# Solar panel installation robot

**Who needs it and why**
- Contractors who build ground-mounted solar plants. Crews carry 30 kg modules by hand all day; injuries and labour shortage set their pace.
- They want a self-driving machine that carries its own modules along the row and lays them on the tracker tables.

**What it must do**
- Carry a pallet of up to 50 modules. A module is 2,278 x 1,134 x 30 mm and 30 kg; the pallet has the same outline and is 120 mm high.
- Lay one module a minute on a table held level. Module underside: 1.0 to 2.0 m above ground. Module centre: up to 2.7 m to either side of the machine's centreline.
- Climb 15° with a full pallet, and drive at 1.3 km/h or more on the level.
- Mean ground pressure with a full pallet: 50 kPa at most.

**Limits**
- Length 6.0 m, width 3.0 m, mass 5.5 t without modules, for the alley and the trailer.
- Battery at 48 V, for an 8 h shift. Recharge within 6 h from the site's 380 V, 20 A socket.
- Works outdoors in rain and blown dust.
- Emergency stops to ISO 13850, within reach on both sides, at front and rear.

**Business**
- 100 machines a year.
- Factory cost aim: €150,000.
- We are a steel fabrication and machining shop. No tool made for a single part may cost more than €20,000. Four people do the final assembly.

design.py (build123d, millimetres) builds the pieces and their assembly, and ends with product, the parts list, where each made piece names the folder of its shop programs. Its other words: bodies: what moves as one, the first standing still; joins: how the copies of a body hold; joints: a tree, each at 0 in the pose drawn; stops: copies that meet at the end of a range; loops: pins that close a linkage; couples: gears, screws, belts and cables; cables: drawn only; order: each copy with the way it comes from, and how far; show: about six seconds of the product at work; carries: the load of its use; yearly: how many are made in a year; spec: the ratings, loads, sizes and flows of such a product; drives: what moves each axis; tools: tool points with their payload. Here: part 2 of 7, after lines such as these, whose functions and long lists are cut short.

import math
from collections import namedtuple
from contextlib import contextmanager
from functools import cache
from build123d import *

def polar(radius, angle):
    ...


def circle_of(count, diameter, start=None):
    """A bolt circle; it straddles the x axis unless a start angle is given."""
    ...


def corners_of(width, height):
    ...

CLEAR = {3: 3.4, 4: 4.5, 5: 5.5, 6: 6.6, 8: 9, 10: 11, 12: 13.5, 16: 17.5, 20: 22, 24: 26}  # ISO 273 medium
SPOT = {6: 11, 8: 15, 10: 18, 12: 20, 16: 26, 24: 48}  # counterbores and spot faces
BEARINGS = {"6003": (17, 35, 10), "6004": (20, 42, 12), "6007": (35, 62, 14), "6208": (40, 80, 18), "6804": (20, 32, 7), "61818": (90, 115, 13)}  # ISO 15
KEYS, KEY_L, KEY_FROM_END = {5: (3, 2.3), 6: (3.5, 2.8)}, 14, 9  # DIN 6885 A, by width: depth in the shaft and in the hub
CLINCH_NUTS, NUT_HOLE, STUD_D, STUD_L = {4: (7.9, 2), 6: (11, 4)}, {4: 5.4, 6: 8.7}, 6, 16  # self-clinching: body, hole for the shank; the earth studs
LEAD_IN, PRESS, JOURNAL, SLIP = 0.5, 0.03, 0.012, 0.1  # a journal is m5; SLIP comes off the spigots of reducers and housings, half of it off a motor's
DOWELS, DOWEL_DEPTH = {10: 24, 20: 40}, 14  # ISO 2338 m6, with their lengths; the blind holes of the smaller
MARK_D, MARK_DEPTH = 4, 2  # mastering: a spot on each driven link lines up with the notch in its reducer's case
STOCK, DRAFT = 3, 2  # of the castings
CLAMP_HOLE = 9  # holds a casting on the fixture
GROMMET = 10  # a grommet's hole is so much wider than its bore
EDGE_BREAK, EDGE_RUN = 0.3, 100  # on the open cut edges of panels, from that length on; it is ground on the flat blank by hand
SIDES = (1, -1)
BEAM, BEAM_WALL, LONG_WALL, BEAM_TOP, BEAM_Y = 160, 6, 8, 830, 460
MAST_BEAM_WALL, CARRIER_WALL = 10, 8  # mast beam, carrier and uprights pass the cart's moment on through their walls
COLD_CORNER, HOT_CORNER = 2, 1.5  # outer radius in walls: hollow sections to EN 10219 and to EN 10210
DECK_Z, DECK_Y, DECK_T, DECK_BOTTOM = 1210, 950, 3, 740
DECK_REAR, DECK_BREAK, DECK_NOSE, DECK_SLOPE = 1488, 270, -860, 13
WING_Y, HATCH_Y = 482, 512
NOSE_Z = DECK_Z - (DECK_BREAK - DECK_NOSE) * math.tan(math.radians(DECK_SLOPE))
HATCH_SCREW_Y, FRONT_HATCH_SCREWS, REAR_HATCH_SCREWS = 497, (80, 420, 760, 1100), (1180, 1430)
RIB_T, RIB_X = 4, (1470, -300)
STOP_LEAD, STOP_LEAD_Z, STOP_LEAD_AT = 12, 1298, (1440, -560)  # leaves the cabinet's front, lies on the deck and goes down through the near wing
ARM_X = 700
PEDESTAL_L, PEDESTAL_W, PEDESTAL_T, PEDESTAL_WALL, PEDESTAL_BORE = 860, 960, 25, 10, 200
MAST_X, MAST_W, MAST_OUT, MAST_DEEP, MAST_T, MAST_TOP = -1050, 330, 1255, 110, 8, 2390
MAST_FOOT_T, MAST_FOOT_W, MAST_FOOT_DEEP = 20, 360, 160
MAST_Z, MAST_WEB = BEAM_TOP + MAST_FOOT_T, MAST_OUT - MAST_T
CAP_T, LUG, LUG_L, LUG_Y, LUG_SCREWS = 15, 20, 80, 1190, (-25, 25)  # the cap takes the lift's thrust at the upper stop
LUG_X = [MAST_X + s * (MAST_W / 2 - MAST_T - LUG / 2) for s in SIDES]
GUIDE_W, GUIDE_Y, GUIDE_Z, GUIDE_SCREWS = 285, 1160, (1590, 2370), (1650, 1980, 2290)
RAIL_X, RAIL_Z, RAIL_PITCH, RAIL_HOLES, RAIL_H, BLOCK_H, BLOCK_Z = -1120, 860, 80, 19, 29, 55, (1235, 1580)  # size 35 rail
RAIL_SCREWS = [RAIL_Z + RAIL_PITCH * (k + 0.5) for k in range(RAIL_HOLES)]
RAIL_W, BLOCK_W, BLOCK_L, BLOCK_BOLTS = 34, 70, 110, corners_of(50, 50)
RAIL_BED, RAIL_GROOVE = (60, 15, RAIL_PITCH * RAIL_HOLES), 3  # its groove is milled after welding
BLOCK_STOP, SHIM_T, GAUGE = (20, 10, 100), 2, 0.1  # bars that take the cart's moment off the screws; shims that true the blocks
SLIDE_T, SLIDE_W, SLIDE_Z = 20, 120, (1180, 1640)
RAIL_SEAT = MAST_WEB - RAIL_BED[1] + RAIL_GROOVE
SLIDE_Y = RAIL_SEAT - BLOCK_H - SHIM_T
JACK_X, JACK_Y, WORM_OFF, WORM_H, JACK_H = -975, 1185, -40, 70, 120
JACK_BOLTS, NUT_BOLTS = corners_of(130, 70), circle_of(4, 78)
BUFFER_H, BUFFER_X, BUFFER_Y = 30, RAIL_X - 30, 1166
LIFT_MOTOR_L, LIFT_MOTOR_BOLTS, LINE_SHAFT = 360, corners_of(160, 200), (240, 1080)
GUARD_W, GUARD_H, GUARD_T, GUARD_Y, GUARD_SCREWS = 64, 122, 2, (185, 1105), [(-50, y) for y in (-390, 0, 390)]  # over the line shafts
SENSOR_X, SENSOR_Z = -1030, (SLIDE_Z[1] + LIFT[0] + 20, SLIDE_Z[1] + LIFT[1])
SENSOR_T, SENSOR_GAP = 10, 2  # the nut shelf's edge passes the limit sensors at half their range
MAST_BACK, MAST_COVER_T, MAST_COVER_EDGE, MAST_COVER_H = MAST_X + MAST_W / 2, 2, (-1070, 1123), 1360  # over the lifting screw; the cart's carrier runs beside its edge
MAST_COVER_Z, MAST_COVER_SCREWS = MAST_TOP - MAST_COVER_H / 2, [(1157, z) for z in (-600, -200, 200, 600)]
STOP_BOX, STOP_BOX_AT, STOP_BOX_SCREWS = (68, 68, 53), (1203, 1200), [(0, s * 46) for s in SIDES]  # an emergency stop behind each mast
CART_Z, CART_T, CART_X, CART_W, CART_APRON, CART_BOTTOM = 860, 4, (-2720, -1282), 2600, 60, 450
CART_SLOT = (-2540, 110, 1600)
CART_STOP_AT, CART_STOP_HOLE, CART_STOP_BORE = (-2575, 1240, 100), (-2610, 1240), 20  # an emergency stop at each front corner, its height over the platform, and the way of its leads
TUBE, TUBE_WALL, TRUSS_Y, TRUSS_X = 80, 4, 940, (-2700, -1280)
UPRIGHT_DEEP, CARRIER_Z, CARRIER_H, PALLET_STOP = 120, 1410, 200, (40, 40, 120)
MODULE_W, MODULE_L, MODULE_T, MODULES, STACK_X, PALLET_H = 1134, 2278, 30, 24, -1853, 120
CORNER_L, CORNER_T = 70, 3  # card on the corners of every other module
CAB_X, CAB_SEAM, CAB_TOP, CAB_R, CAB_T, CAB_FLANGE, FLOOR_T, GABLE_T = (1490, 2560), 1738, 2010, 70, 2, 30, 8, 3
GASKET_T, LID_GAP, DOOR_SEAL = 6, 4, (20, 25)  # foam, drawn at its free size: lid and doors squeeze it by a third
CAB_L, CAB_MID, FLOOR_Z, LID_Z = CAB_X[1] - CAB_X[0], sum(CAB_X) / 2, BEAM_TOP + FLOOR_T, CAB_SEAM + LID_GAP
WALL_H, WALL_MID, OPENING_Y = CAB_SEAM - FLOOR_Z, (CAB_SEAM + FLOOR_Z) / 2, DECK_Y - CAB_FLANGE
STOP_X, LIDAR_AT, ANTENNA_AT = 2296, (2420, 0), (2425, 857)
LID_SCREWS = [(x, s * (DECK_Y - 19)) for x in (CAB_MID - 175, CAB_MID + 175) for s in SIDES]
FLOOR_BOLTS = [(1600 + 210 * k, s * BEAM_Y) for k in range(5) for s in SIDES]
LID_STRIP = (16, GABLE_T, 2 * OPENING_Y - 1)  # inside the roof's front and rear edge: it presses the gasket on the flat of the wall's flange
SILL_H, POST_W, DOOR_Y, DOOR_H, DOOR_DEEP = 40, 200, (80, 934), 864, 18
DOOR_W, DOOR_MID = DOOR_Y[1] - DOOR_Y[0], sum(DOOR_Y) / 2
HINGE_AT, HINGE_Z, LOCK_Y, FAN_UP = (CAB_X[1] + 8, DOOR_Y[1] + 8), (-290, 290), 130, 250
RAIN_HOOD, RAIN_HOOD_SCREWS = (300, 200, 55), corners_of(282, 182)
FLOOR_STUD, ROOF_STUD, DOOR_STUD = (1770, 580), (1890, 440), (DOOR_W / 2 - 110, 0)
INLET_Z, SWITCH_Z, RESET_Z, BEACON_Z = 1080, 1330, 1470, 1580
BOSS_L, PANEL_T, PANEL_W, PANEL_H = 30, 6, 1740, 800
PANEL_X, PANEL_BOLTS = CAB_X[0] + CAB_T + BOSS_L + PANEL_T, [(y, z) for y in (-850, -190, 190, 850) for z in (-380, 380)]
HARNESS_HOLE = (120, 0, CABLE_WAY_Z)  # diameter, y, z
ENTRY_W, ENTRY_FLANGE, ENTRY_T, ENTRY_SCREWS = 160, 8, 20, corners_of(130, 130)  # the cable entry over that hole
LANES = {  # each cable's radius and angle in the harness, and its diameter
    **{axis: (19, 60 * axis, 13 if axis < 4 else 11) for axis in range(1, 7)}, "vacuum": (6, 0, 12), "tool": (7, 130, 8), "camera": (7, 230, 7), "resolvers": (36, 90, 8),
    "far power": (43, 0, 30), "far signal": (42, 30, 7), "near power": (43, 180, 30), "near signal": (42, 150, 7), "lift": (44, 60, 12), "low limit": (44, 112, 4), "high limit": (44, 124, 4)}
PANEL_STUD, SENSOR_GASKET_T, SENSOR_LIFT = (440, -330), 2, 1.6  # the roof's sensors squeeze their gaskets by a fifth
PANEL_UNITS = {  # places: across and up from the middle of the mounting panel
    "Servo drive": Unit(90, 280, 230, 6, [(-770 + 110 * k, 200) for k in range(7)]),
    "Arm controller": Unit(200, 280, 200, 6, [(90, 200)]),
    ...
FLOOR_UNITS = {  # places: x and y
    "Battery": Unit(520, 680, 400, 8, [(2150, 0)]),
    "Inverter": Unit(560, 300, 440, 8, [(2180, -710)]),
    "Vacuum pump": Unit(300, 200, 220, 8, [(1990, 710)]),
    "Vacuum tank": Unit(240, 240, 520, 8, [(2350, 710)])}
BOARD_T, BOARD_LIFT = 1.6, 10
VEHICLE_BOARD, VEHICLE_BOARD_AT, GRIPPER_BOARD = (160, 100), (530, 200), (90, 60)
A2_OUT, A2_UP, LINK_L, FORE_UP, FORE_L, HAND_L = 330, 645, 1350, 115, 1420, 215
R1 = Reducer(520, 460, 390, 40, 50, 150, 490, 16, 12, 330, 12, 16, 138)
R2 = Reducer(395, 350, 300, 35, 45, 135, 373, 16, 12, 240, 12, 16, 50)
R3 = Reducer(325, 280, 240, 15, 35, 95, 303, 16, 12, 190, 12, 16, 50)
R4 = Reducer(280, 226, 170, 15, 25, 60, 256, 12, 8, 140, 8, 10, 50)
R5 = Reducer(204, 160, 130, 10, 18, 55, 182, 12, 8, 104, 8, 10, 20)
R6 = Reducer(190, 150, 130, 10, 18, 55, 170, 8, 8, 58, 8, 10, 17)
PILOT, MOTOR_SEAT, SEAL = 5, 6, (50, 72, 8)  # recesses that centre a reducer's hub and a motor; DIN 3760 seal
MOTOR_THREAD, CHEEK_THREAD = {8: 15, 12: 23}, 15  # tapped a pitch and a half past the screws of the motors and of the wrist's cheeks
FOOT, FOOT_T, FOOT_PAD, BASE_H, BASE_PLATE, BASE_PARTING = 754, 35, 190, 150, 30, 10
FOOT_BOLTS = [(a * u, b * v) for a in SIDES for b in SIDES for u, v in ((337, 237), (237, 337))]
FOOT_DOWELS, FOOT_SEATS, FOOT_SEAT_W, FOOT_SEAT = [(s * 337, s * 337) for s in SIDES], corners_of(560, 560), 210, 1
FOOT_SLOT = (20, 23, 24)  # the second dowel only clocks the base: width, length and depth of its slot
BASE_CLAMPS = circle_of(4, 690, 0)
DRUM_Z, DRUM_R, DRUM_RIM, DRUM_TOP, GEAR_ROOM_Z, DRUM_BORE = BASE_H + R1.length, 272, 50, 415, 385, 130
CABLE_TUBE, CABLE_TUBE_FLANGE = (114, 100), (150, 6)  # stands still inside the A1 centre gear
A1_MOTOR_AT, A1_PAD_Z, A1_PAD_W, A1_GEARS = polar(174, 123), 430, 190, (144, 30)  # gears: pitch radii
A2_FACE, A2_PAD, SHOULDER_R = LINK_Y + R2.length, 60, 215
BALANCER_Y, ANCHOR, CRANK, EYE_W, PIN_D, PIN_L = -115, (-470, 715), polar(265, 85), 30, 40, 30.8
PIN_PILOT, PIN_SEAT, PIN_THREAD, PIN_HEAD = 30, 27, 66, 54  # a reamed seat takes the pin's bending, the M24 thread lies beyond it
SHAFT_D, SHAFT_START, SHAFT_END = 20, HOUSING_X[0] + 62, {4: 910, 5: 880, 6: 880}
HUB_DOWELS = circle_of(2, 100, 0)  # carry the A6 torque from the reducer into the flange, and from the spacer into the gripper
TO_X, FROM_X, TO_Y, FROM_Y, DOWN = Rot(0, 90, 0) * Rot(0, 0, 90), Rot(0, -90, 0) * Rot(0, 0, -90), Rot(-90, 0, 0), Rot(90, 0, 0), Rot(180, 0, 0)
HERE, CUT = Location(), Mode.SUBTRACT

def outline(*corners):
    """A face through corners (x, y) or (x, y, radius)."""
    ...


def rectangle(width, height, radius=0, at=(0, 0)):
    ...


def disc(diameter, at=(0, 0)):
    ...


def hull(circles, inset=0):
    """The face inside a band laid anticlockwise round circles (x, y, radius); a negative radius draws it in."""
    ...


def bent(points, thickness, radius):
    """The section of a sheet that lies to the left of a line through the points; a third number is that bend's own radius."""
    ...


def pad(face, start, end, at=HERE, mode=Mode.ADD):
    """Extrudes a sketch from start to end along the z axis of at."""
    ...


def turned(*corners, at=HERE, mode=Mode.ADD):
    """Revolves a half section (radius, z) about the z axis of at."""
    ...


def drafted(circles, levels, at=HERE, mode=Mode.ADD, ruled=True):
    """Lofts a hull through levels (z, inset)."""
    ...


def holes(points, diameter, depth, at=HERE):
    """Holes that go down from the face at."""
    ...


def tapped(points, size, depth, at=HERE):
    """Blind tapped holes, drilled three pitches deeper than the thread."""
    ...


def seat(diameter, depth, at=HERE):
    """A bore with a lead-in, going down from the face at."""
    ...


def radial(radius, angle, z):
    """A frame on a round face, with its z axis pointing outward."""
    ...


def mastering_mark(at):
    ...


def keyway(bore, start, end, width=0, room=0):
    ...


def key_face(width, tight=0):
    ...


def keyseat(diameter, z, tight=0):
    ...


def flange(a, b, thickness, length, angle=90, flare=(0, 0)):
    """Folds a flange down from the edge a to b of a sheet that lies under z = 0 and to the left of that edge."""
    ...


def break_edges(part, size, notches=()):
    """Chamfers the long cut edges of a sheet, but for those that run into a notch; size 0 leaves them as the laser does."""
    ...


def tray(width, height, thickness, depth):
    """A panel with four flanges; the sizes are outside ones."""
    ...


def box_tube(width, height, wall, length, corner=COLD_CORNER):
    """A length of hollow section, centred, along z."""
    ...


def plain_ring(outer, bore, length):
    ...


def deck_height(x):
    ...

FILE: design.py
@cache
def make_deck_rib(x):
    height, half = deck_height(x - RIB_T / 2) - DECK_T - 0.1 * (x < DECK_BREAK) - BEAM_TOP, DECK_Y - DECK_T
    with BuildPart() as part:
        pad(rectangle(2 * half, height, at=(0, height / 2)), -RIB_T / 2, RIB_T / 2)
        for y in (-720, 0, 720):
            pad(rectangle(300 if y else 700, height - 110, 30, (y, height / 2)), -RIB_T, RIB_T, mode=CUT)
    return part.part


@cache
def make_front_hatch(edge_break=EDGE_BREAK):
    """Lies on the wings: x runs up the slope to the deck's break."""
    nose = (DECK_BREAK - DECK_NOSE) / math.cos(math.radians(DECK_SLOPE)) + DECK_T
    drop = polar(NOSE_Z - BEAM_TOP - 2, -90 - DECK_SLOPE)
    with BuildPart() as part:
        pad(bent([(-4, DECK_T), (-nose, DECK_T), (-nose + drop[0], DECK_T + drop[1])], DECK_T, DECK_T), -HATCH_Y, HATCH_Y, FROM_Y)
        holes([(-run, s * HATCH_SCREW_Y) for run in FRONT_HATCH_SCREWS for s in SIDES], 8.5, DECK_T, Pos(0, 0, DECK_T))
        break_edges(part, edge_break)
    return part.part


@cache
def make_rear_hatch(edge_break=EDGE_BREAK):
    front = ARM_X + PEDESTAL_L / 2 - 15
    with BuildPart() as part:
        pad(rectangle(DECK_REAR - front, 2 * HATCH_Y, 8, ((DECK_REAR + front) / 2, 0)), 0, DECK_T)
        holes([(x, s * HATCH_SCREW_Y) for x in REAR_HATCH_SCREWS for s in SIDES], 8.5, DECK_T, Pos(0, 0, DECK_T))
        break_edges(part, edge_break)
    return part.part


# ---- Masts and lift
@cache
def make_mast(side):
    left, right, out, lip = MAST_X - MAST_W / 2, MAST_X + MAST_W / 2, side * MAST_OUT, side * (MAST_OUT - MAST_DEEP)
    with BuildPart() as part:
        pad(bent([(right, lip), (right, out), (left, out), (left, lip)][::side], MAST_T, 1.5 * MAST_T), MAST_Z, MAST_TOP)
        web = Pos(0, min(out, out - side * MAST_T), 0) * FROM_Y
        holes([(side * y, MAST_COVER_Z + z) for y, z in MAST_COVER_SCREWS], 6, MAST_T, Pos(right, 0, 0) * TO_X)
        holes(STOP_BOX_SCREWS, 6, MAST_T, Pos(right, side * STOP_BOX_AT[0], STOP_BOX_AT[1]) * TO_X)
        if side > 0:
            holes([(GUIDE_Y + 45, z) for z in GUIDE_SCREWS], 8, MAST_T, Pos(left + MAST_T, 0, 0) * TO_X)
        else:
            holes([(SENSOR_X + dx, z) for z in SENSOR_Z for dx in (-12, 12)], 4, MAST_T, web)
    return part.part


@cache
def make_mast_foot(side):
    with BuildPart() as part:
        pad(rectangle(MAST_FOOT_W, MAST_FOOT_DEEP, 10, (MAST_X, side * (MAST_OUT + 15 - MAST_FOOT_DEEP / 2))), -MAST_FOOT_T, 0)
        holes(JACK_BOLTS, 10, MAST_FOOT_T, Pos(JACK_X, side * JACK_Y))
        holes([(BUFFER_X, side * BUFFER_Y)], 10, MAST_FOOT_T)
    return part.part


CAP_BOLTS = [(x, LUG_Y + y) for x in LUG_X for y in LUG_SCREWS]


@cache
def make_mast_cap():
    """Turned over, it serves on the near side."""
    top, left, right, lip = Pos(0, 0, CAP_T / 2), MAST_X - MAST_W / 2, MAST_X + MAST_W / 2, MAST_OUT - MAST_DEEP
    with BuildPart() as part:
        pad(outline((left, lip, 3), (right, lip, 3), (right, MAST_OUT, 2.5 * MAST_T), (left, MAST_OUT, 2.5 * MAST_T)), -CAP_T / 2, CAP_T / 2)
        holes(CAP_BOLTS, CLEAR[10], CAP_T, top)
        holes([(JACK_X, JACK_Y)], 23, CAP_T, top)
        holes([(BUFFER_X, BUFFER_Y)], 10, CAP_T, top)
    return part.part


@cache
def make_cap_lug():
    with BuildPart() as part:
        add(flat_bar(LUG, LUG, LUG_L))
        holes([(0, y) for y in LUG_SCREWS], 10, LUG, Pos(0, LUG / 2, 0) * TO_Y)
    return part.part


@cache
def make_stack_guide(edge_break=EDGE_BREAK):
    """The datum for the top of the stack, on the far mast."""
    back = MAST_X - MAST_W / 2
    with BuildPart() as part:
        pad(bent([(back - GUIDE_W, GUIDE_Y + 60), (back - GUIDE_W, GUIDE_Y), (back, GUIDE_Y), (back, GUIDE_Y + 70)], 4, 4), *GUIDE_Z)
        holes([(GUIDE_Y + 45, z) for z in GUIDE_SCREWS], CLEAR[8], 4, Pos(back, 0, 0) * TO_X)
        break_edges(part, edge_break)
    return part.part


@cache
def make_rail():
    """Runs along y from 0; z = 0 is its seat."""
    half = [(RAIL_W / 2, 0), (RAIL_W / 2, 9), (12, 14), (12, 18), (RAIL_W / 2, 22), (RAIL_W / 2, RAIL_H)]
    with BuildPart() as part:
        pad(outline(*half, *[(-x, z) for x, z in half[::-1]]), 0, -RAIL_PITCH * RAIL_HOLES, FROM_Y)
        places = [(0, z - RAIL_Z) for z in RAIL_SCREWS]
        holes(places, CLEAR[8], RAIL_H, Pos(0, 0, RAIL_H))
        holes(places, 14, 12, Pos(0, 0, RAIL_H))
    return part.part


@cache
def make_rail_block():
    side, half = BLOCK_W / 2, [(17.05, 7.5), (17.05, 9), (12.05, 14.02), (12.05, 17.98), (17.05, 21.97), (17.05, RAIL_H + 0.5)]
    with BuildPart() as part:
        pad(outline((side, 7.5), (side, BLOCK_H), (-side, BLOCK_H), (-side, 7.5), *[(-x, z) for x, z in half], *half[::-1]), -BLOCK_L / 2, BLOCK_L / 2, FROM_Y)
        tapped(BLOCK_BOLTS, 8, 13, Pos(0, 0, BLOCK_H))
    return part.part


def flat_bar(width, height, length):
    """A length of bar, centred, along z."""
    with BuildPart() as part:
        pad(rectangle(width, height), -length / 2, length / 2)
    return part.part


AT_RAIL_GROOVE, BED_SCREWS = Pos(0, RAIL_BED[1] / 2 - RAIL_GROOVE, 0) * TO_Y, [(0, z - RAIL_Z - RAIL_BED[2] / 2) for z in RAIL_SCREWS]


@cache
def make_rail_bed():
    with BuildPart() as part:
        add(flat_bar(*RAIL_BED))
        pad(rectangle(RAIL_W + GAUGE, RAIL_BED[2]), 0, RAIL_GROOVE, AT_RAIL_GROOVE, CUT)
        holes(BED_SCREWS, 8, RAIL_BED[1], AT_RAIL_GROOVE)
    return part.part


@cache
def make_mast_cover(edge_break=EDGE_BREAK):
    """Turned over, it serves on the near side."""
    (x, y), back = MAST_COVER_EDGE, MAST_BACK + MAST_COVER_T
    with BuildPart() as part:
        pad(bent([(x, y - 15), (x, y), (back, y), (back, y + 44)], MAST_COVER_T, MAST_COVER_T), -MAST_COVER_H / 2, MAST_COVER_H / 2)
        holes(MAST_COVER_SCREWS, CLEAR[6], MAST_COVER_T, Pos(back, 0, 0) * TO_X)
        break_edges(part, edge_break)
    return part.part


@cache
def make_stop_box():
    width, height, depth = STOP_BOX
    with BuildPart() as part:
        pad(rectangle(24, height + 44, 4), 0, 4)
        pad(rectangle(width, height, 6), 0, depth)
        holes([(0, 0)], 22, 16, Pos(0, 0, depth))
        holes(STOP_BOX_SCREWS, CLEAR[6], 4, Pos(0, 0, 4))
    return part.part


@cache
def make_block_stop():
    return flat_bar(*BLOCK_STOP)


@cache
def make_block_shim():
    with BuildPart() as part:
        pad(rectangle(BLOCK_W - 2, BLOCK_L, 3), 0, SHIM_T)
        holes(BLOCK_BOLTS, CLEAR[8], SHIM_T, Pos(0, 0, SHIM_T))
    return part.part


@cache
def make_jack_case():
    with BuildPart() as part:
        pad(rectangle(156, 96, 8), 0, 15)
        pad(rectangle(104, 96, 15), 15, JACK_H)
        pad(disc(52, (WORM_OFF, WORM_H)), -20, 20, FROM_Y)
        holes([(0, 0)], 40.2, JACK_H - 15, Pos(0, 0, JACK_H))
        pad(disc(20.2, (WORM_OFF, WORM_H)), -50, 50, FROM_Y, CUT)
        pad(disc(40.4, (WORM_OFF, WORM_H)), -15, 15, FROM_Y, CUT)
        holes(JACK_BOLTS, CLEAR[10], 15, Pos(0, 0, 15))
    return part.part


@cache
def make_jack_worm():
    """z points to the motor."""
    with BuildPart() as part:
        turned((0, -46), (10, -46), (10, -14.8), (19.7, -14.8), (19.7, 14.8), (10, 14.8), (10, JACK_Y - LINE_SHAFT[1] - 2), (0, JACK_Y - LINE_SHAFT[1] - 2))
    return part.part


@cache
def make_jack_screw():
    top = MAST_TOP - MAST_Z
    with BuildPart() as part:
        turned((0, 15.2), (20, 15.2), (20, top - 5), (9.98, top - 5), (9.98, top + CAP_T), (0, top + CAP_T))
    return part.part


@cache
def make_jack_nut():
    with BuildPart() as part:
        turned((20.1, 0), (46.5, 0), (46.5, -16), (31.5, -16), (31.5, -90), (28, -90), (28, -125), (20.1, -125))  # the safety nut follows below
        holes(NUT_BOLTS, 8, 16)
    return part.part


@cache
def make_screw_bush():
    with BuildPart() as part:
        turned((10.02, 1.5), (15, 1.5), (15, 0), (11.52, 0), (11.52, -10), (10.02, -10))
    return part.part


@cache
def make_buffer():
    with BuildPart() as part:
        turned((0, -10), (5, -10), (5, 0), (20, 0), (20, BUFFER_H, 3), (0, BUFFER_H))
    return part.part


@cache
def make_limit_sensor():
    with BuildPart() as part:
        pad(rectangle(40, 26, 2), 0, SENSOR_T)
        for diameter, depth in ((CLEAR[4], SENSOR_T), (8, 5)):
            holes([(-12, 0), (12, 0)], diameter, depth, Pos(0, 0, SENSOR_T))
    return part.part


@cache
def make_lift_motor_case():
    """Foot-mounted, its shaft along y."""
    with BuildPart() as part:
        pad(rectangle(190, 240, 8), 0, 12)
        pad(rectangle(130, 130, 35, (0, WORM_H + 2)), -LIFT_MOTOR_L / 2, LIFT_MOTOR_L / 2, FROM_Y)
        pad(rectangle(40, 80, 6, (70, WORM_H + 20)), -40, 40, FROM_Y)  # terminal box
        pad(disc(20.2, (0, WORM_H)), -LIFT_MOTOR_L / 2, LIFT_MOTOR_L / 2, FROM_Y, CUT)
        holes(LIFT_MOTOR_BOLTS, CLEAR[10], 12, Pos(0, 0, 12))
    return part.part


@cache
def make_lift_motor_shaft():
    with BuildPart() as part:
        Cylinder(10, 2 * LINE_SHAFT[0] - 4)
    return part.part


@cache
def make_lift_motor_seat():
    with BuildPart() as part:
        pad(rectangle(200, 250, 10), -MAST_FOOT_T, 0)
        holes(LIFT_MOTOR_BOLTS, 10, MAST_FOOT_T)
    return part.part


@cache
def make_line_shaft():
    with BuildPart() as part:
        pad(disc(SHAFT_D), *LINE_SHAFT)
    return part.part


@cache
def make_coupling(diameter, length, motor=None):
    """A slit clamp coupling; the bore for a motor's keyed shaft lies under z = 0."""
    with BuildPart() as part:
        turned((SHAFT_D / 2, -length / 2), (diameter / 2, -length / 2), (diameter / 2, length / 2), (SHAFT_D / 2, length / 2))
        pad(rectangle(diameter, 1.5, at=(diameter / 2, 0)), -length / 2, length / 2, mode=CUT)
        if motor:
            motor_bore(motor, -length / 2, 0)
    return part.part


@cache
def make_shaft_guard():
    """Runs along y; z = 0 is the top of the mast beam."""
    half, length = GUARD_W / 2 - GUARD_T, GUARD_Y[1] - GUARD_Y[0]
    with BuildPart() as part:
        pad(bent([(-half - 32, 0), (-half, 0), (-half, GUARD_H - GUARD_T, 20), (half, GUARD_H - GUARD_T, 20), (half, 3)], GUARD_T, GUARD_T), -length / 2, length / 2, FROM_Y)
        holes(GUARD_SCREWS, CLEAR[6], GUARD_T, Pos(0, 0, GUARD_T))
    return part.part


# ---- Cart and its load
@cache
def make_platform(edge_break=EDGE_BREAK):
    with BuildPart() as part:
        pad(bent([(CART_X[1], 0), (CART_X[0], 0), (CART_X[0], -CART_APRON)], CART_T, CART_T), -CART_W / 2, CART_W / 2, FROM_Y)
        pad(rectangle(*CART_SLOT[1:], 40, (CART_SLOT[0], 0)), -CART_T, 0, mode=CUT)
        holes([(CART_STOP_HOLE[0], s * CART_STOP_HOLE[1]) for s in SIDES], CART_STOP_BORE + GROMMET, CART_T)
        break_edges(part, edge_break)
    return part.part


@cache
def make_cart_chord():
    return box_tube(TUBE, TUBE, TUBE_WALL, TRUSS_X[1] - TRUSS_X[0])


@cache
def make_cart_tie():
    return box_tube(TUBE, TUBE, TUBE_WALL, 2 * TRUSS_Y - TUBE)


@cache
def make_cart_leg():
    return box_tube(TUBE, TUBE, TUBE_WALL, CART_Z - CART_T - 2 * TUBE - CART_BOTTOM)


@cache
def make_cart_upright():
    return box_tube(UPRIGHT_DEEP, TUBE, CARRIER_WALL, CARRIER_Z + CARRIER_H / 2 - CART_BOTTOM, HOT_CORNER)


@cache
def make_cart_carrier():
    return box_tube(TUBE, CARRIER_H, CARRIER_WALL, 2 * (SLIDE_Y - SLIDE_T), HOT_CORNER)


@cache
def make_cart_gusset():
    reach = CART_W / 2 - TRUSS_Y - TUBE / 2
    with BuildPart() as part:
        pad(outline((0, 0), (0, -170), (25, -170), (reach, CART_T - CART_APRON), (reach, 0)), -CART_T, CART_T)
    return part.part


@cache
def make_pallet_guide():
    with BuildPart() as part:
        pad(bent([(20, 130), (0, 80), (0, 0), (70, 0)], CART_T, CART_T), -60, 60, TO_X)
    return part.part


@cache
def make_pallet_stop():
    return box_tube(*PALLET_STOP[:2], TUBE_WALL, PALLET_STOP[2])


@cache
def make_stop_plate():
    """Stands on the platform; z = 0 is the seat of a stop box, and y is up."""
    with BuildPart() as part:
        pad(outline((-40, -CART_STOP_AT[2]), (40, -CART_STOP_AT[2]), (40, 65, 10), (-40, 65, 10)), -2 * CART_T, 0)
        holes(STOP_BOX_SCREWS, 6, 2 * CART_T)
    return part.part


@cache
def make_slide_plate():
    with BuildPart() as part:
        pad(rectangle(SLIDE_W, SLIDE_Z[1] - SLIDE_Z[0], at=(0, sum(SLIDE_Z) / 2)), -SLIDE_T / 2, SLIDE_T / 2)
        holes([(x, z + y) for z in BLOCK_Z for x, y in BLOCK_BOLTS], CLEAR[8], SLIDE_T, Pos(0, 0, SLIDE_T / 2))
    return part.part


@cache
def make_nut_shelf():
    """About the lifting screw; y points to the mast's web."""
    tail, rail, web = RAIL_X - SLIDE_W / 2 - JACK_X, RAIL_SEAT - RAIL_H - 6 - JACK_Y, MAST_WEB - SENSOR_T - SENSOR_GAP - JACK_Y
    with BuildPart() as part:
        pad(outline((tail, -55, 10), (55, -55, 20), (55, web, 20), (-95, web, 10), (-95, rail, 10), (tail, rail, 10)), -SLIDE_T / 2, SLIDE_T / 2)
        holes([(0, 0)], 46, SLIDE_T, Pos(0, 0, SLIDE_T / 2))
        holes(NUT_BOLTS, CLEAR[8], SLIDE_T, Pos(0, 0, SLIDE_T / 2))
    return part.part


@cache
def make_pallet():
    across, along = [k * (MODULE_W - 100) / 2 for k in (-1, 0, 1)], [k * (MODULE_L - 120) / 4 for k in range(-2, 3)]
    with BuildPart() as part:
        with Locations(*[(x, 0, 20) for x in across]):
            Box(100, MODULE_L, 40)
        with Locations(*[(x, y, 70) for x in across for y in along]):
            Box(100, 120, 60)
        with Locations(*[(0, y, PALLET_H - 10) for y in along]):
            Box(MODULE_W, 120, 20)
    return part.part


@cache
def make_module_frame():
    with BuildPart() as part:
        pad(rectangle(MODULE_W, MODULE_L), 0, MODULE_T)
        pad(rectangle(MODULE_W - 60, MODULE_L - 60), 0, MODULE_T, mode=CUT)
        pad(rectangle(MODULE_W - 24, MODULE_L - 24), MODULE_T - 6, MODULE_T, mode=CUT)
    return part.part


@cache
def make_module_seal():
    with BuildPart() as part:
        pad(rectangle(MODULE_W - 24, MODULE_L - 24), MODULE_T - 6, MODULE_T - 5)
        pad(rectangle(MODULE_W - 60, MODULE_L - 60), MODULE_T - 6, MODULE_T - 5, mode=CUT)
    return part.part


@cache
def make_module_corner():
    with BuildPart() as part:
        pad(outline((0, 0), (0, -CORNER_L), (CORNER_T, -CORNER_L), (CORNER_T, CORNER_T, CORNER_T), (-CORNER_L, CORNER_T), (-CORNER_L, 0)), 0, MODULE_T)
    return part.part


@cache
def make_module_glass():
    with BuildPart() as part:
        pad(rectangle(MODULE_W - 28, MODULE_L - 28), MODULE_T - 5, MODULE_T - 1)
    return part.part


# ---- Cabinet
def unit_screws(unit):
    """Two screws hold a small unit by its ears, four a wide one."""
    return corners_of(unit.width - 40, unit.height + 24) if unit.width >= 200 else [(0, s * (unit.height / 2 + 12)) for s in SIDES]


def board_screws(size):
    return corners_of(size[0] - 10, size[1] - 10) + [(0, s * (size[1] / 2 - 5)) for s in SIDES if size[0] > 120]


@cache
def make_cabinet_floor(edge_break=EDGE_BREAK):
    with BuildPart() as part:
        pad(rectangle(CAB_L, 2 * DECK_Y, 2 * CAB_T, (CAB_MID, 0)), -FLOOR_T, 0)
        holes(FLOOR_BOLTS, CLEAR[10], FLOOR_T)  # roomy, for the welded chassis
        for unit in FLOOR_UNITS.values():
            holes(unit_screws(unit), unit.screw, FLOOR_T, Pos(*unit.places[0]))
        holes([FLOOR_STUD], STUD_D, FLOOR_T)
        break_edges(part, edge_break)
    return part.part


@cache
def make_cabinet_side():
    with BuildPart() as part:
        tray(CAB_L, WALL_H, CAB_T, CAB_FLANGE)
        holes([(STOP_X - CAB_MID, 0)], 22.3, CAB_T)  # IEC 60947-5-1 22 mm
        for face in (Pos(0, WALL_H / 2, 0) * TO_Y, Pos(0, -WALL_H / 2, 0) * FROM_Y * Rot(0, 0, 180)):
            holes([(x - CAB_MID, DECK_Y - y) for x, y in LID_SCREWS if y > 0], CLEAR[6], CAB_T, face)
    return part.part


@cache
def make_cabinet_front():
    """y is up, z points into the cabinet."""
    half = WALL_H / 2
    with BuildPart() as part:
        pad(bent([(half, CAB_FLANGE), (half, 0), (-half, 0), (-half, CAB_FLANGE)][::-1], CAB_T, CAB_T), -OPENING_Y, OPENING_Y, TO_X)
        holes([(HARNESS_HOLE[1], HARNESS_HOLE[2] - WALL_MID)], HARNESS_HOLE[0], CAB_T, Pos(0, 0, CAB_T))
        holes(ENTRY_SCREWS, NUT_HOLE[6], CAB_T, Pos(HARNESS_HOLE[1], HARNESS_HOLE[2] - WALL_MID, CAB_T))
        holes([(0, STOP_LEAD_Z - WALL_MID)], STOP_LEAD + GROMMET, CAB_T, Pos(0, 0, CAB_T))
    return part.part


@cache
def make_grommet(diameter, wall):
    hole, bore, lip = diameter / 2, (diameter - GROMMET) / 2, diameter / 2 + (6 if diameter > 40 else 2.5)
    with BuildPart() as part:
        turned((bore, -2), (lip, -2), (lip, 0), (hole, 0), (hole, wall), (lip, wall), (lip, wall + 2), (bore, wall + 2))
    return part.part


@cache
def make_entry_frame():
    with BuildPart() as part:
        pad(rectangle(ENTRY_W, ENTRY_W, 12), 0, ENTRY_FLANGE)
        pad(disc(HARNESS_HOLE[0] + 20), ENTRY_FLANGE, ENTRY_T)
        holes([(0, 0)], HARNESS_HOLE[0], ENTRY_T, Pos(0, 0, ENTRY_T))
        holes(ENTRY_SCREWS, CLEAR[6], ENTRY_FLANGE, Pos(0, 0, ENTRY_FLANGE))
    return part.part


@cache
def make_entry_insert():
    """Grips and seals each cable."""
    with BuildPart() as part:
        pad(disc(HARNESS_HOLE[0]), 0, ENTRY_T)
        for radius, angle, diameter in LANES.values():
            holes([polar(radius, angle)], diameter, ENTRY_T, Pos(0, 0, ENTRY_T))
    return part.part


@cache
def make_cabinet_sill():
    with BuildPart() as part:
        pad(bent([(-CAB_FLANGE, 0), (-CAB_T, 0), (-CAB_T, SILL_H)], CAB_T, CAB_T), -OPENING_Y, OPENING_Y, FROM_Y)
        pad(rectangle(2 * OPENING_Y + 44, SILL_H - 10, at=(0, SILL_H / 2 + 5)), -2 * CAB_T, -CAB_T, TO_X)  # laps behind the sides
    return part.part


POST_FITTINGS = {"Charging inlet": (INLET_Z, 70, 75), "Main switch": (SWITCH_Z, 64, 45), "Reset button": (RESET_Z, 50, 20), "Beacon": (BEACON_Z, 70, 80)}  # height, diameter, stands out
FITTING_SCREWS = [(-45, 0), (45, 0)]


@cache
def make_cabinet_post():
    """Stands between the doors: y is up, z points outward."""
    half, height = POST_W / 2, WALL_H / 2 - SILL_H
    with BuildPart() as part:
        pad(bent([(half, -CAB_FLANGE), (half, 0), (-half, 0), (-half, -CAB_FLANGE)], CAB_T, CAB_T), 1 - height, height - 1, FROM_Y)
        pad(rectangle(POST_W - 20, 2 * height + 50), -CAB_T, 0)  # laps on the sills
        for z, _, _ in POST_FITTINGS.values():
            holes([(0, z - WALL_MID)], 50, CAB_T)
            holes(FITTING_SCREWS, CLEAR[5], CAB_T, Pos(0, z - WALL_MID))
    return part.part


@cache
def make_post_fitting(name):
    _, diameter, height = POST_FITTINGS[name]
    with BuildPart() as part:
        pad(rectangle(110, 84, 10), 0, 5)
        turned((0, -45), (24, -45), (24, 5), (diameter / 2, 5), (diameter / 2, height, 6), (0, height))
        holes(FITTING_SCREWS, CLEAR[5], 5, Pos(0, 0, 5))
    return part.part


FAN_SCREWS, LOCK_SCREWS = corners_of(105, 105), [(0, -24), (0, 24)]


@cache
def make_door():
    """x points to the hinges; turned over, it serves on the other side, so that air comes in low and leaves high."""
    with BuildPart() as part:
        tray(DOOR_W, DOOR_H, CAB_T, DOOR_DEEP)
        with BuildSketch():
            with Locations((0, FAN_UP)), GridLocations(0, 14, 1, 7):
                SlotOverall(88, 8)
            with Locations((0, -FAN_UP)), GridLocations(125, 14, 2, 9):
                SlotOverall(110, 6)
            with Locations((LOCK_Y - DOOR_MID + 10, 0)):
                RectangleRounded(66, 26, 5)
        extrude(amount=-CAB_T, mode=CUT)
        holes(FAN_SCREWS, CLEAR[4], CAB_T, Pos(0, FAN_UP))
        holes(LOCK_SCREWS, NUT_HOLE[4], CAB_T, Pos(LOCK_Y - DOOR_MID, 0))
        holes([DOOR_STUD], STUD_D, CAB_T)
        for side in SIDES:
            holes(RAIN_HOOD_SCREWS, NUT_HOLE[4], CAB_T, Pos(0, side * FAN_UP))
    return part.part


@cache
def make_door_seal():
    width, height, (wide, high) = DOOR_W - 4 * CAB_T, DOOR_H - 4 * CAB_T, DOOR_SEAL
    with BuildPart() as part:
        pad(rectangle(width, height, 4), -high, 0)
        pad(rectangle(width - 2 * wide, height - 2 * wide), -high, 0, mode=CUT)
    return part.part


@cache
def make_rain_hood():
    """Open below; y is up."""
    width, height, depth = RAIN_HOOD
    with BuildPart() as part:
        pad(rectangle(width, height, 4), 0, 2)
        pad(rectangle(width - 36, height - 36, 4), 2, depth)
        pad(rectangle(width - 40, height - 40, 2), 0, depth - 2, mode=CUT)
        pad(rectangle(width - 48, 20, at=(0, 20 - height / 2)), 12, depth - 2, mode=CUT)
        holes(RAIN_HOOD_SCREWS, CLEAR[4], 2, Pos(0, 0, 2))
    return part.part


@cache
def make_earth_stud():
    with BuildPart() as part:
        turned((0, 0), (STUD_D / 2, 0), (STUD_D / 2, STUD_L - 0.6), (STUD_D / 2 - 0.6, STUD_L), (0, STUD_L))
    return part.part


@cache
def make_fan():
    with BuildPart() as part:
        pad(rectangle(120, 120, 6), -38, 0)
        holes([(0, 0)], 114, 38)
        pad(disc(46), -38, -3)
        for angle in (45, 135):
            pad(rectangle(118, 6), -38, -34, Rot(0, 0, angle))
        holes(FAN_SCREWS, 4, 14)
    return part.part


@cache
def make_hinge_half(upper):
    """Half a weld-on bullet hinge; its lip points along x, and the lower half has the pin."""
    with BuildPart() as part:
        if upper:
            turned((4.05, 0), (7, 0), (7, 40, 5), (0, 40), (0, 27), (4.05, 27))
        else:
            turned((0, -40), (7, -40, 5), (7, 0), (4, 0), (4, 25), (0, 25))
        pad(rectangle(3, 6, at=(6.5, 0)), *((3, 33) if upper else (-33, -3)))
    return part.part


@cache
def make_lock_case():
    with BuildPart() as part:
        pad(rectangle(90, 64, 10, (8, 0)), 0, 4)
        turned((7.1, 12), (16, 12, 3), (16, 0), (11, 0), (11, -DOOR_DEEP - CAB_FLANGE + 0.2), (7.1, -DOOR_DEEP - CAB_FLANGE + 0.2))
        holes([(0, 0)], 14.2, 4, Pos(0, 0, 4))
        holes(LOCK_SCREWS, CLEAR[4], 4, Pos(0, 0, 4))
    return part.part


@cache
def make_lock_cam():
    back = -DOOR_DEEP - CAB_FLANGE - 0.1
    with BuildPart() as part:
        turned((0, back), (7, back), (7, 12.2), (11, 12.2), (11, 15), (0, 15))
        pad(rectangle(8, 8), 15, 22)
        pad(rectangle(52, 20, 6, (-16, 0)), back - 4, back)
        for s in SIDES:  # ramps draw the door in against its seal
            pad(outline(*[(s * 4, back), (s * 11, back - 3.5), (s * 11, back)][::s]), -43, -10, TO_X, CUT)
    return part.part


@cache
def make_roof(edge_break=EDGE_BREAK):
    with BuildPart() as part:
        pad(bent([(CAB_X[1], LID_Z), (CAB_X[1], CAB_TOP), (CAB_X[0], CAB_TOP), (CAB_X[0], LID_Z)], CAB_T, CAB_R - CAB_T), -DECK_Y, DECK_Y, FROM_Y)
        holes([ROOF_STUD], STUD_D, CAB_T, Pos(0, 0, CAB_TOP))
        for at in (LIDAR_AT, ANTENNA_AT):
            holes([at], 18, CAB_T, Pos(0, 0, CAB_TOP))
            holes(circle_of(2, 50, 0), CLEAR[6], CAB_T, Pos(*at, CAB_TOP))
        break_edges(part, edge_break)
    return part.part


@cache
def make_gable():
    """Closes an end of the roof; y = 0 is the underside of its flange."""
    half, top, foot = CAB_L / 2 - CAB_T, CAB_TOP - CAB_T - LID_Z, 2 * GABLE_T
    with BuildPart() as part:
        pad(outline((-half, foot), (half, foot), (half, top, CAB_R - CAB_T), (-half, top, CAB_R - CAB_T)), -GABLE_T, 0)
        flange((-half, foot), (half, foot), GABLE_T, CAB_FLANGE - foot)
        holes([(x - CAB_MID, y - DECK_Y) for x, y in LID_SCREWS if y > 0], NUT_HOLE[6], GABLE_T, FROM_Y)
    return part.part


@cache
def make_lid_strip():
    return flat_bar(*LID_STRIP)


@cache
def make_gasket(along):
    with BuildPart() as part:
        pad(rectangle(CAB_L, CAB_FLANGE) if along else rectangle(CAB_FLANGE, 2 * OPENING_Y), 0, GASKET_T)
        if along:
            holes([(x - CAB_MID, y - DECK_Y + CAB_FLANGE / 2) for x, y in LID_SCREWS if y > 0], 13, GASKET_T, Pos(0, 0, GASKET_T))
    return part.part


@cache
def make_panel_boss():
    with BuildPart() as part:
        pad(disc(20), 0, BOSS_L)
        holes([(0, 0)], 8, BOSS_L, Pos(0, 0, BOSS_L))
    return part.part


@cache
def make_mounting_panel():
    with BuildPart() as part:
        pad(rectangle(PANEL_W, PANEL_H, 10), -PANEL_T, 0)
        holes(PANEL_BOLTS, CLEAR[8], PANEL_T)
        pad(rectangle(150, 110, 20, (HARNESS_HOLE[1], HARNESS_HOLE[2] - WALL_MID + 10)), -PANEL_T, 0, mode=CUT)
        for unit in PANEL_UNITS.values():
            holes([(u + x, v + y) for u, v in unit.places for x, y in unit_screws(unit)], unit.screw, PANEL_T)
        holes(board_screws(VEHICLE_BOARD), 3, PANEL_T, Pos(*VEHICLE_BOARD_AT))
        holes([PANEL_STUD], STUD_D, PANEL_T)
        holes([(0, STOP_LEAD_Z - WALL_MID)], 40, PANEL_T)
    return part.part


def make_unit(unit, round_body=False):
    """A bought unit on its mounting ears, with a socket strip on its face."""
    with BuildPart() as part:
        pad(rectangle(unit.width, unit.height + 44, 4), 0, 4)
        if round_body:
            turned((0, 4), (unit.width / 2 - 5, 4), (unit.width / 2 - 5, unit.depth, 60), (0, unit.depth))
        else:
            pad(rectangle(unit.width, unit.height, 6), 4, unit.depth)
            pad(rectangle(unit.width * 0.6, unit.height * 0.5, 2), unit.depth, unit.depth + 8)
        holes(unit_screws(unit), CLEAR[unit.screw], 4, Pos(0, 0, 4))
    return part.part


def make_board(size):
    with BuildPart() as part:
        pad(rectangle(*size), 0, BOARD_T)
        holes(board_screws(size), 3.2, BOARD_T, Pos(0, 0, BOARD_T))
    return part.part


def make_vehicle_board():
    return make_board(VEHICLE_BOARD)


def make_gripper_board():
    return make_board(GRIPPER_BOARD)


@cache
def make_standoff():
    with BuildPart() as part:
        with BuildSketch():
            RegularPolygon(2.75, 6, major_radius=False)
        extrude(amount=BOARD_LIFT)
        pad(disc(3), -5, 0)
        holes([(0, 0)], 3, 7, Pos(0, 0, BOARD_LIFT))
    return part.part


@cache
def make_stop_button():
    with BuildPart() as part:
        turned((0, -14), (11, -14), (11, 0), (15, 0), (15, 11), (9, 11), (9, 20), (20, 20), (20, 39, 9), (0, 39))
    return part.part


@cache
def make_stop_contacts():
    with BuildPart() as part:
        pad(disc(29), -8, 0)
        pad(rectangle(30, 38, 2), -45, -8)
        holes([(0, 0)], 22, 14)
    return part.part


@cache
def make_roof_sensor(diameter, height):
    """The foot and cap of a lidar or antenna; its dark band lies between them."""
    radius = diameter / 2
    with BuildPart() as part:
        turned((0, 0), (radius + 10, 0), (radius + 10, 20, 4), (radius, 0.3 * height), (radius - 6, 0.3 * height), (radius - 6, 0.75 * height), (radius, 0.75 * height), (radius, height, 12), (0, height))
        tapped(circle_of(2, 50, 0), 6, 12, DOWN)
    return part.part


@cache
def make_sensor_band(diameter, height):
    return plain_ring(diameter - 1, diameter - 12, 0.45 * height)


LIDAR, ANTENNA = (110, 135), (90, 75)


@cache
def make_sensor_gasket():
    with BuildPart() as part:
        pad(disc(ANTENNA[0] + 20), -SENSOR_GASKET_T, 0)
        holes([(0, 0)], 7, SENSOR_GASKET_T)  # grips the lead
        holes(circle_of(2, 50, 0), 6.2, SENSOR_GASKET_T)
    return part.part


# ---- Motors and reducers: z points from the motor to the output
def motor_bolts(motor):
    return circle_of(4, motor.pcd)


def case_bolts(reducer):
    return circle_of(reducer.case_n, reducer.case_pcd)


def hub_bolts(reducer):
    return circle_of(reducer.hub_n, reducer.hub_pcd)


def motor_stack(motor):
    """Where the stator, the brake and the resolver's cap end, behind the flange's face."""
    return -0.68 * motor.length, -0.87 * motor.length, -motor.length

def octagon(across):
    return outline(*[(*polar(across / 2 / math.cos(math.pi / 8), 22.5 + 45 * k), 8) for k in range(8)])


@cache
def make_motor_stator(motor):
    stator, half = motor_stack(motor)[0], motor.frame / 2
    with BuildPart() as part:
        pad(rectangle(motor.frame, motor.frame, 10), -motor.flange, 0)
        pad(octagon(motor.frame - 6), stator, -motor.flange)
        pad(disc(motor.pilot - SLIP / 2), 0, 4)
        pad(rectangle(44, 24, 4, (0, half + 6)), stator + 5, stator + 50)  # power and brake socket
        holes([(0, 0)], motor.shaft + 0.2, 4 - stator, Pos(0, 0, 4))
        holes([(0, 0)], half + 2, -stator - motor.flange - 15, Pos(0, 0, -motor.flange - 15))
        holes(motor_bolts(motor), CLEAR[motor.screw], motor.flange)
    return part.part


@cache
def make_motor_rotor(motor):
    (stator, _, end), shaft, drum, (width, length, proud) = motor_stack(motor), motor.shaft / 2, motor.frame / 4, motor.key
    with BuildPart() as part:
        turned((0, end + 10), (shaft, end + 10), (shaft, stator + 0.2), (drum, stator + 0.2), (drum, -motor.flange - 15.2), (shaft, -motor.flange - 15.2), (shaft, motor.shaft_l), (0, motor.shaft_l))
        pad(rectangle(width, length, width / 2), shaft - 2, shaft + proud, Pos(0, 0, motor.shaft_l - 4 - length / 2) * TO_X)
    return part.part


@cache
def make_motor_brake(motor):
    stator, brake, _ = motor_stack(motor)
    with BuildPart() as part:
        pad(octagon(motor.frame - 10), brake, stator)
        holes([(0, 0)], motor.shaft + 0.2, stator - brake, Pos(0, 0, stator))
    return part.part


@cache
def make_motor_resolver(motor):
    _, brake, end = motor_stack(motor)
    with BuildPart() as part:
        turned((0, end), (0.36 * motor.frame, end, 8), (0.36 * motor.frame, brake), (motor.shaft / 2 + 0.1, brake), (motor.shaft / 2 + 0.1, end + 8), (0, end + 8))
        pad(rectangle(26, 24, 4, (0, 0.36 * motor.frame + 8)), end + 4, brake - 3)  # signal socket
    return part.part


@cache
def make_reducer_case(reducer):
    """z = 0 is the back of its flange."""
    r, spigot, bore = reducer, (reducer.spigot - SLIP) / 2, reducer.hub / 2 + 0.05
    with BuildPart() as part:
        turned((bore, -r.depth), (spigot - 1, -r.depth), (spigot, 1 - r.depth), (spigot, 0), (r.outer / 2, 0), (r.outer / 2, r.flange), (spigot, r.flange), (spigot, r.length - 9), (spigot - 1, r.length - 8), (bore, r.length - 8),
               (bore, r.flange + 0.2), (bore + 6, r.flange + 0.2), (bore + 6, -0.2), (bore, -0.2))
        holes(case_bolts(r), CLEAR[r.case_m], r.flange, Pos(0, 0, r.flange))
        pad(rectangle(2 * MARK_DEPTH, MARK_D, at=(spigot, 0)), r.length - 16, r.length, Rot(0, 0, 90 * (r is R5)), CUT)  # mastering notch
    return part.part


@cache
def make_reducer_hub(reducer):
    """The carrier with the output face; those of A4 and A5 are bolted through from behind."""
    r, hub = reducer, (reducer.hub - SLIP) / 2
    with BuildPart() as part:
        turned((0, -r.depth), (hub, -r.depth), (hub, 0), (hub + 5.9, 0), (hub + 5.9, r.flange), (hub, r.flange), (hub, r.length - 1), (hub - 1, r.length), (0, r.length))
        back = Pos(0, 0, -r.depth) * DOWN
        holes([(0, 0)], r.bore + 0.2, r.depth + r.length - 15 * (r not in (R1, R4)), back)
        if r not in (R2, R3):
            pad(disc(r.bore + 10.2), -0.1, 10.1, mode=CUT)
        if r in (R4, R5):
            holes(hub_bolts(r), CLEAR[r.hub_m], r.depth + r.length, back)
            holes(hub_bolts(r), SPOT[r.hub_m], 12, back)
        else:
            tapped(hub_bolts(r), r.hub_m, 1.8 * r.hub_m, Pos(0, 0, r.length))
        if r is R6:
            holes(HUB_DOWELS, 10, DOWELS[10] / 2, Pos(0, 0, r.length) * Rot(0, 0, 90))
    return part.part


def motor_bore(motor, start, end):
    pad(disc(motor.shaft), start, end, mode=CUT)
    keyway(motor.shaft, start, end, motor.key[0], motor.key[2] + 0.3)


@cache
def make_input_gear(motor, diameter, reach):
    """Slips over a motor's keyed shaft; z = 0 is the motor's face."""
    with BuildPart() as part:
        pad(disc(diameter), 7, reach)
        motor_bore(motor, 7, motor.shaft_l + 1)
    return part.part


@cache
def make_centre_gear():
    """The A1 reducer's hollow input."""
    bore = R1.bore / 2
    with BuildPart() as part:
        turned((bore - 9, -R1.depth - 35), (A1_GEARS[0] - 0.3, -R1.depth - 35), (A1_GEARS[0] - 0.3, -R1.depth - 5), (bore + 10, -R1.depth - 5), (bore + 10, -R1.depth - 0.2), (bore, -R1.depth - 0.2), (bore, 0), (bore + 5, 0), (bore + 5, 10), (bore, 10),
               (bore, R1.length - 15), (bore - 9, R1.length - 15))
    return part.part


@cache
def make_lip_sleeve():
    """Lines the column's cable bore; its lip runs on the centre gear, and keeps grease and harness apart."""
    radius, lip = DRUM_BORE / 2, DRUM_Z + R1.depth + 35 - 0.3
    with BuildPart() as part:
        turned((radius - 4, lip), (radius - 2, lip), (radius, GEAR_ROOM_Z - 2), (radius + 1, GEAR_ROOM_Z + 2), (radius + 1, DRUM_TOP - 6), (radius - 4, DRUM_TOP - 6))
    return part.part


@cache
def make_input_shaft(reducer, start, shoulder=0, bore=0):
    """A wrist reducer's keyed input."""
    with BuildPart() as part:
        stepped_shaft([(reducer.bore + JOURNAL * (reducer is R6), start, reducer.length - 15.2)])
        if shoulder:
            pad(disc(reducer.bore + 5), shoulder, -reducer.depth - 1)
        pad(disc(reducer.bore + 10), 0, 10)
        if bore:
            pad(disc(bore), start, reducer.length, mode=CUT)
        keyseat(reducer.bore, start + KEY_FROM_END, PRESS)  # P9
    return part.part


@cache
def make_bearing_ring(size, outer):
    bore, diameter, width = BEARINGS[size]
    race = bore + 0.4 * (diameter - bore)
    track = [(race / 2 + 0.02 * outer + rise, width * share) for rise, share in ((0, 0), (0, 0.25), (2, 0.5), (0, 0.75), (0, 1))]
    with BuildPart() as part:
        turned(*track, *[((diameter if outer else bore) / 2, z, 0.6) for z in (width, 0)])
    return part.part


@cache
def make_key(width):
    with BuildPart() as part:
        pad(key_face(width), 0, width)
    return part.part


# ---- Castings: each has its rough body, with stock on the faces that are machined, and its cores
def lozenge(u0, u1, y0, y1, radius):
    """A section that is widest on y = 0, where the mould parts."""
    lean = math.tan(math.radians(DRAFT))
    return outline((u0, 0), (u0 - lean * y0, y0, radius), (u1 + lean * y0, y0, radius), (u1, 0), (u1 - lean * y1, y1, radius), (u0 + lean * y1, y1, radius))


def faced(diameter, at):
    """Takes the stock off a round face."""
    pad(disc(diameter), 0, 3 * STOCK, at, CUT)


def core_print(diameter, start, face, at):
    """A round core that leaves the casting at face, and tapers from there."""
    turned((0, start), (diameter / 2, start), (diameter / 2, face), (diameter / 2 - 2, face + 35), (0, face + 35), at=at)


def reducer_seat(reducer, at, room=2):
    seat(reducer.spigot, reducer.depth + room, at)
    tapped(case_bolts(reducer), reducer.case_m, 2 * reducer.case_m, at)


def motor_seat(motor, at):
    seat(motor.pilot, MOTOR_SEAT, at)
    tapped(motor_bolts(motor), motor.screw, MOTOR_THREAD[motor.screw], at)


def pin_seat(at):
    radius = PIN_PILOT / 2
    turned((0, 0), (radius + LEAD_IN, 0), (radius, -LEAD_IN), (radius, -PIN_SEAT), (0, -PIN_SEAT - 0.6 * radius), at=at, mode=CUT)
    tapped([(0, 0)], 24, PIN_THREAD, at)


BASE_TOP, BASE_CEILING, BASE_MARK = BASE_H + PILOT, BASE_H - BASE_PLATE, Pos(223, 0, 147) * Rot(0, 55, 0)  # A1 is mastered at 0
AT_FOOT_SLOT = Pos(*FOOT_DOWELS[1], FOOT_SLOT[2]) * Rot(0, 0, -45) * DOWN  # on its floor; y runs from dowel to dowel


@cache
def base_body():
    corner, inner = FOOT / 2 - 40, FOOT / 2 - FOOT_PAD + 25
    with BuildPart() as part:
        drafted([(a * corner, b * corner, 40) for a, b in ((1, -1), (1, 1), (-1, 1), (-1, -1))], [(BASE_PARTING, 0), (FOOT_T + STOCK, 1.5)])
        turned((0, FOOT_T), (305, FOOT_T), (285, FOOT_T + 14, 15), (235, BASE_CEILING + 10, 30), (215, BASE_TOP + STOCK), (0, BASE_TOP + STOCK))
        for quarter in range(4):
            turn = Rot(0, 0, 90 * quarter)
            drafted([(corner, inner, 30), (corner, corner, 36), (inner, corner, 30)], [(-STOCK, 1), (BASE_PARTING, 0)], turn)  # foot
            loft([turn * Rot(0, 0, 45) * Pos(0, 0, z) * hull([(200, 0, r), (end, 0, r)]) for z, end, r in ((FOOT_T, 440, 13), (BASE_CEILING + 10, 225, 10))])  # rib
    return part.part


@cache
def base_core():
    with BuildPart() as part:
        turned((0, -40), (278, -40), (280, BASE_PARTING), (262, FOOT_T + 5, 30), (218, BASE_CEILING - STOCK, 20), (R1.bore / 2, BASE_CEILING - STOCK, 5), (R1.bore / 2, BASE_TOP + STOCK), (R1.bore / 2 - 2, BASE_TOP + 40), (0, BASE_TOP + 40))
    return part.part


@cache
def make_base():
    with BuildPart() as part:
        add(base_body())
        add(base_core(), mode=CUT)
        faced(2 * FOOT, DOWN)
        faced(R1.spigot, Pos(0, 0, BASE_TOP))
        seat(R1.hub, PILOT, Pos(0, 0, BASE_TOP))
        seat(*CABLE_TUBE_FLANGE, Pos(0, 0, BASE_H))
        holes(hub_bolts(R1), CLEAR[16], BASE_H, Pos(0, 0, BASE_H))
        holes(hub_bolts(R1), SPOT[16], 20, Pos(0, 0, BASE_CEILING))
        holes(FOOT_BOLTS, CLEAR[24], FOOT_T, Pos(0, 0, FOOT_T))
        holes(FOOT_BOLTS, SPOT[24], 10, Pos(0, 0, FOOT_T + 10))
        holes(BASE_CLAMPS, CLAMP_HOLE, FOOT_T + 5, Pos(0, 0, FOOT_T + 5))
        holes(FOOT_DOWELS[:1], 20, FOOT_T + 5, Pos(0, 0, FOOT_T + 5))
        pad(rectangle(*FOOT_SLOT[:2], FOOT_SLOT[0] / 2), 0, FOOT_SLOT[2], AT_FOOT_SLOT, CUT)
        mastering_mark(BASE_MARK)
    return part.part


CABLE_TUBE_Z = (BASE_H - CABLE_TUBE_FLANGE[1], DRUM_TOP + 5)


@cache
def make_cable_tube():
    """The A1 reducer's hub clamps its flange in the base; both mouths are flared."""
    (outer, bore), rim, (low, top) = [d / 2 for d in CABLE_TUBE], CABLE_TUBE_FLANGE[0] / 2 - 0.2, CABLE_TUBE_Z
    with BuildPart() as part:
        turned((bore + 4, low), (rim, low), (rim, BASE_H), (outer, BASE_H), (outer, top - 1), (outer - 1, top), (bore + 4, top), (bore, top - 10), (bore, low + 10))
    return part.part


AT_DRUM_SEAT, AT_A1_PAD = Pos(0, 0, DRUM_Z) * DOWN, Pos(*A1_MOTOR_AT, A1_PAD_Z)
AT_A2_SEAT, AT_A2_PAD = Pos(A2_OUT, A2_FACE, A2_UP) * FROM_Y, Pos(A2_OUT, A2_PAD, A2_UP) * TO_Y
AT_ANCHOR = Pos(ANCHOR[0], BALANCER_Y + EYE_W / 2, ANCHOR[1]) * FROM_Y
A2_FLOOR, A2_WALL = R2.depth + 3, 12  # a wall with a shaft seal keeps the A2 reducer's grease out of the neck
COLUMN_PORTS = [(radial(DRUM_R, -90, DRUM_Z + R1.depth), 50), (Pos(*polar(170, -130), DRUM_TOP - 9), 25), *[(AT_A2_SEAT * radial(SHOULDER_R - 1.5, angle, 1.5 - A2_FLOOR), 50) for angle in (-22.5, 135)]]
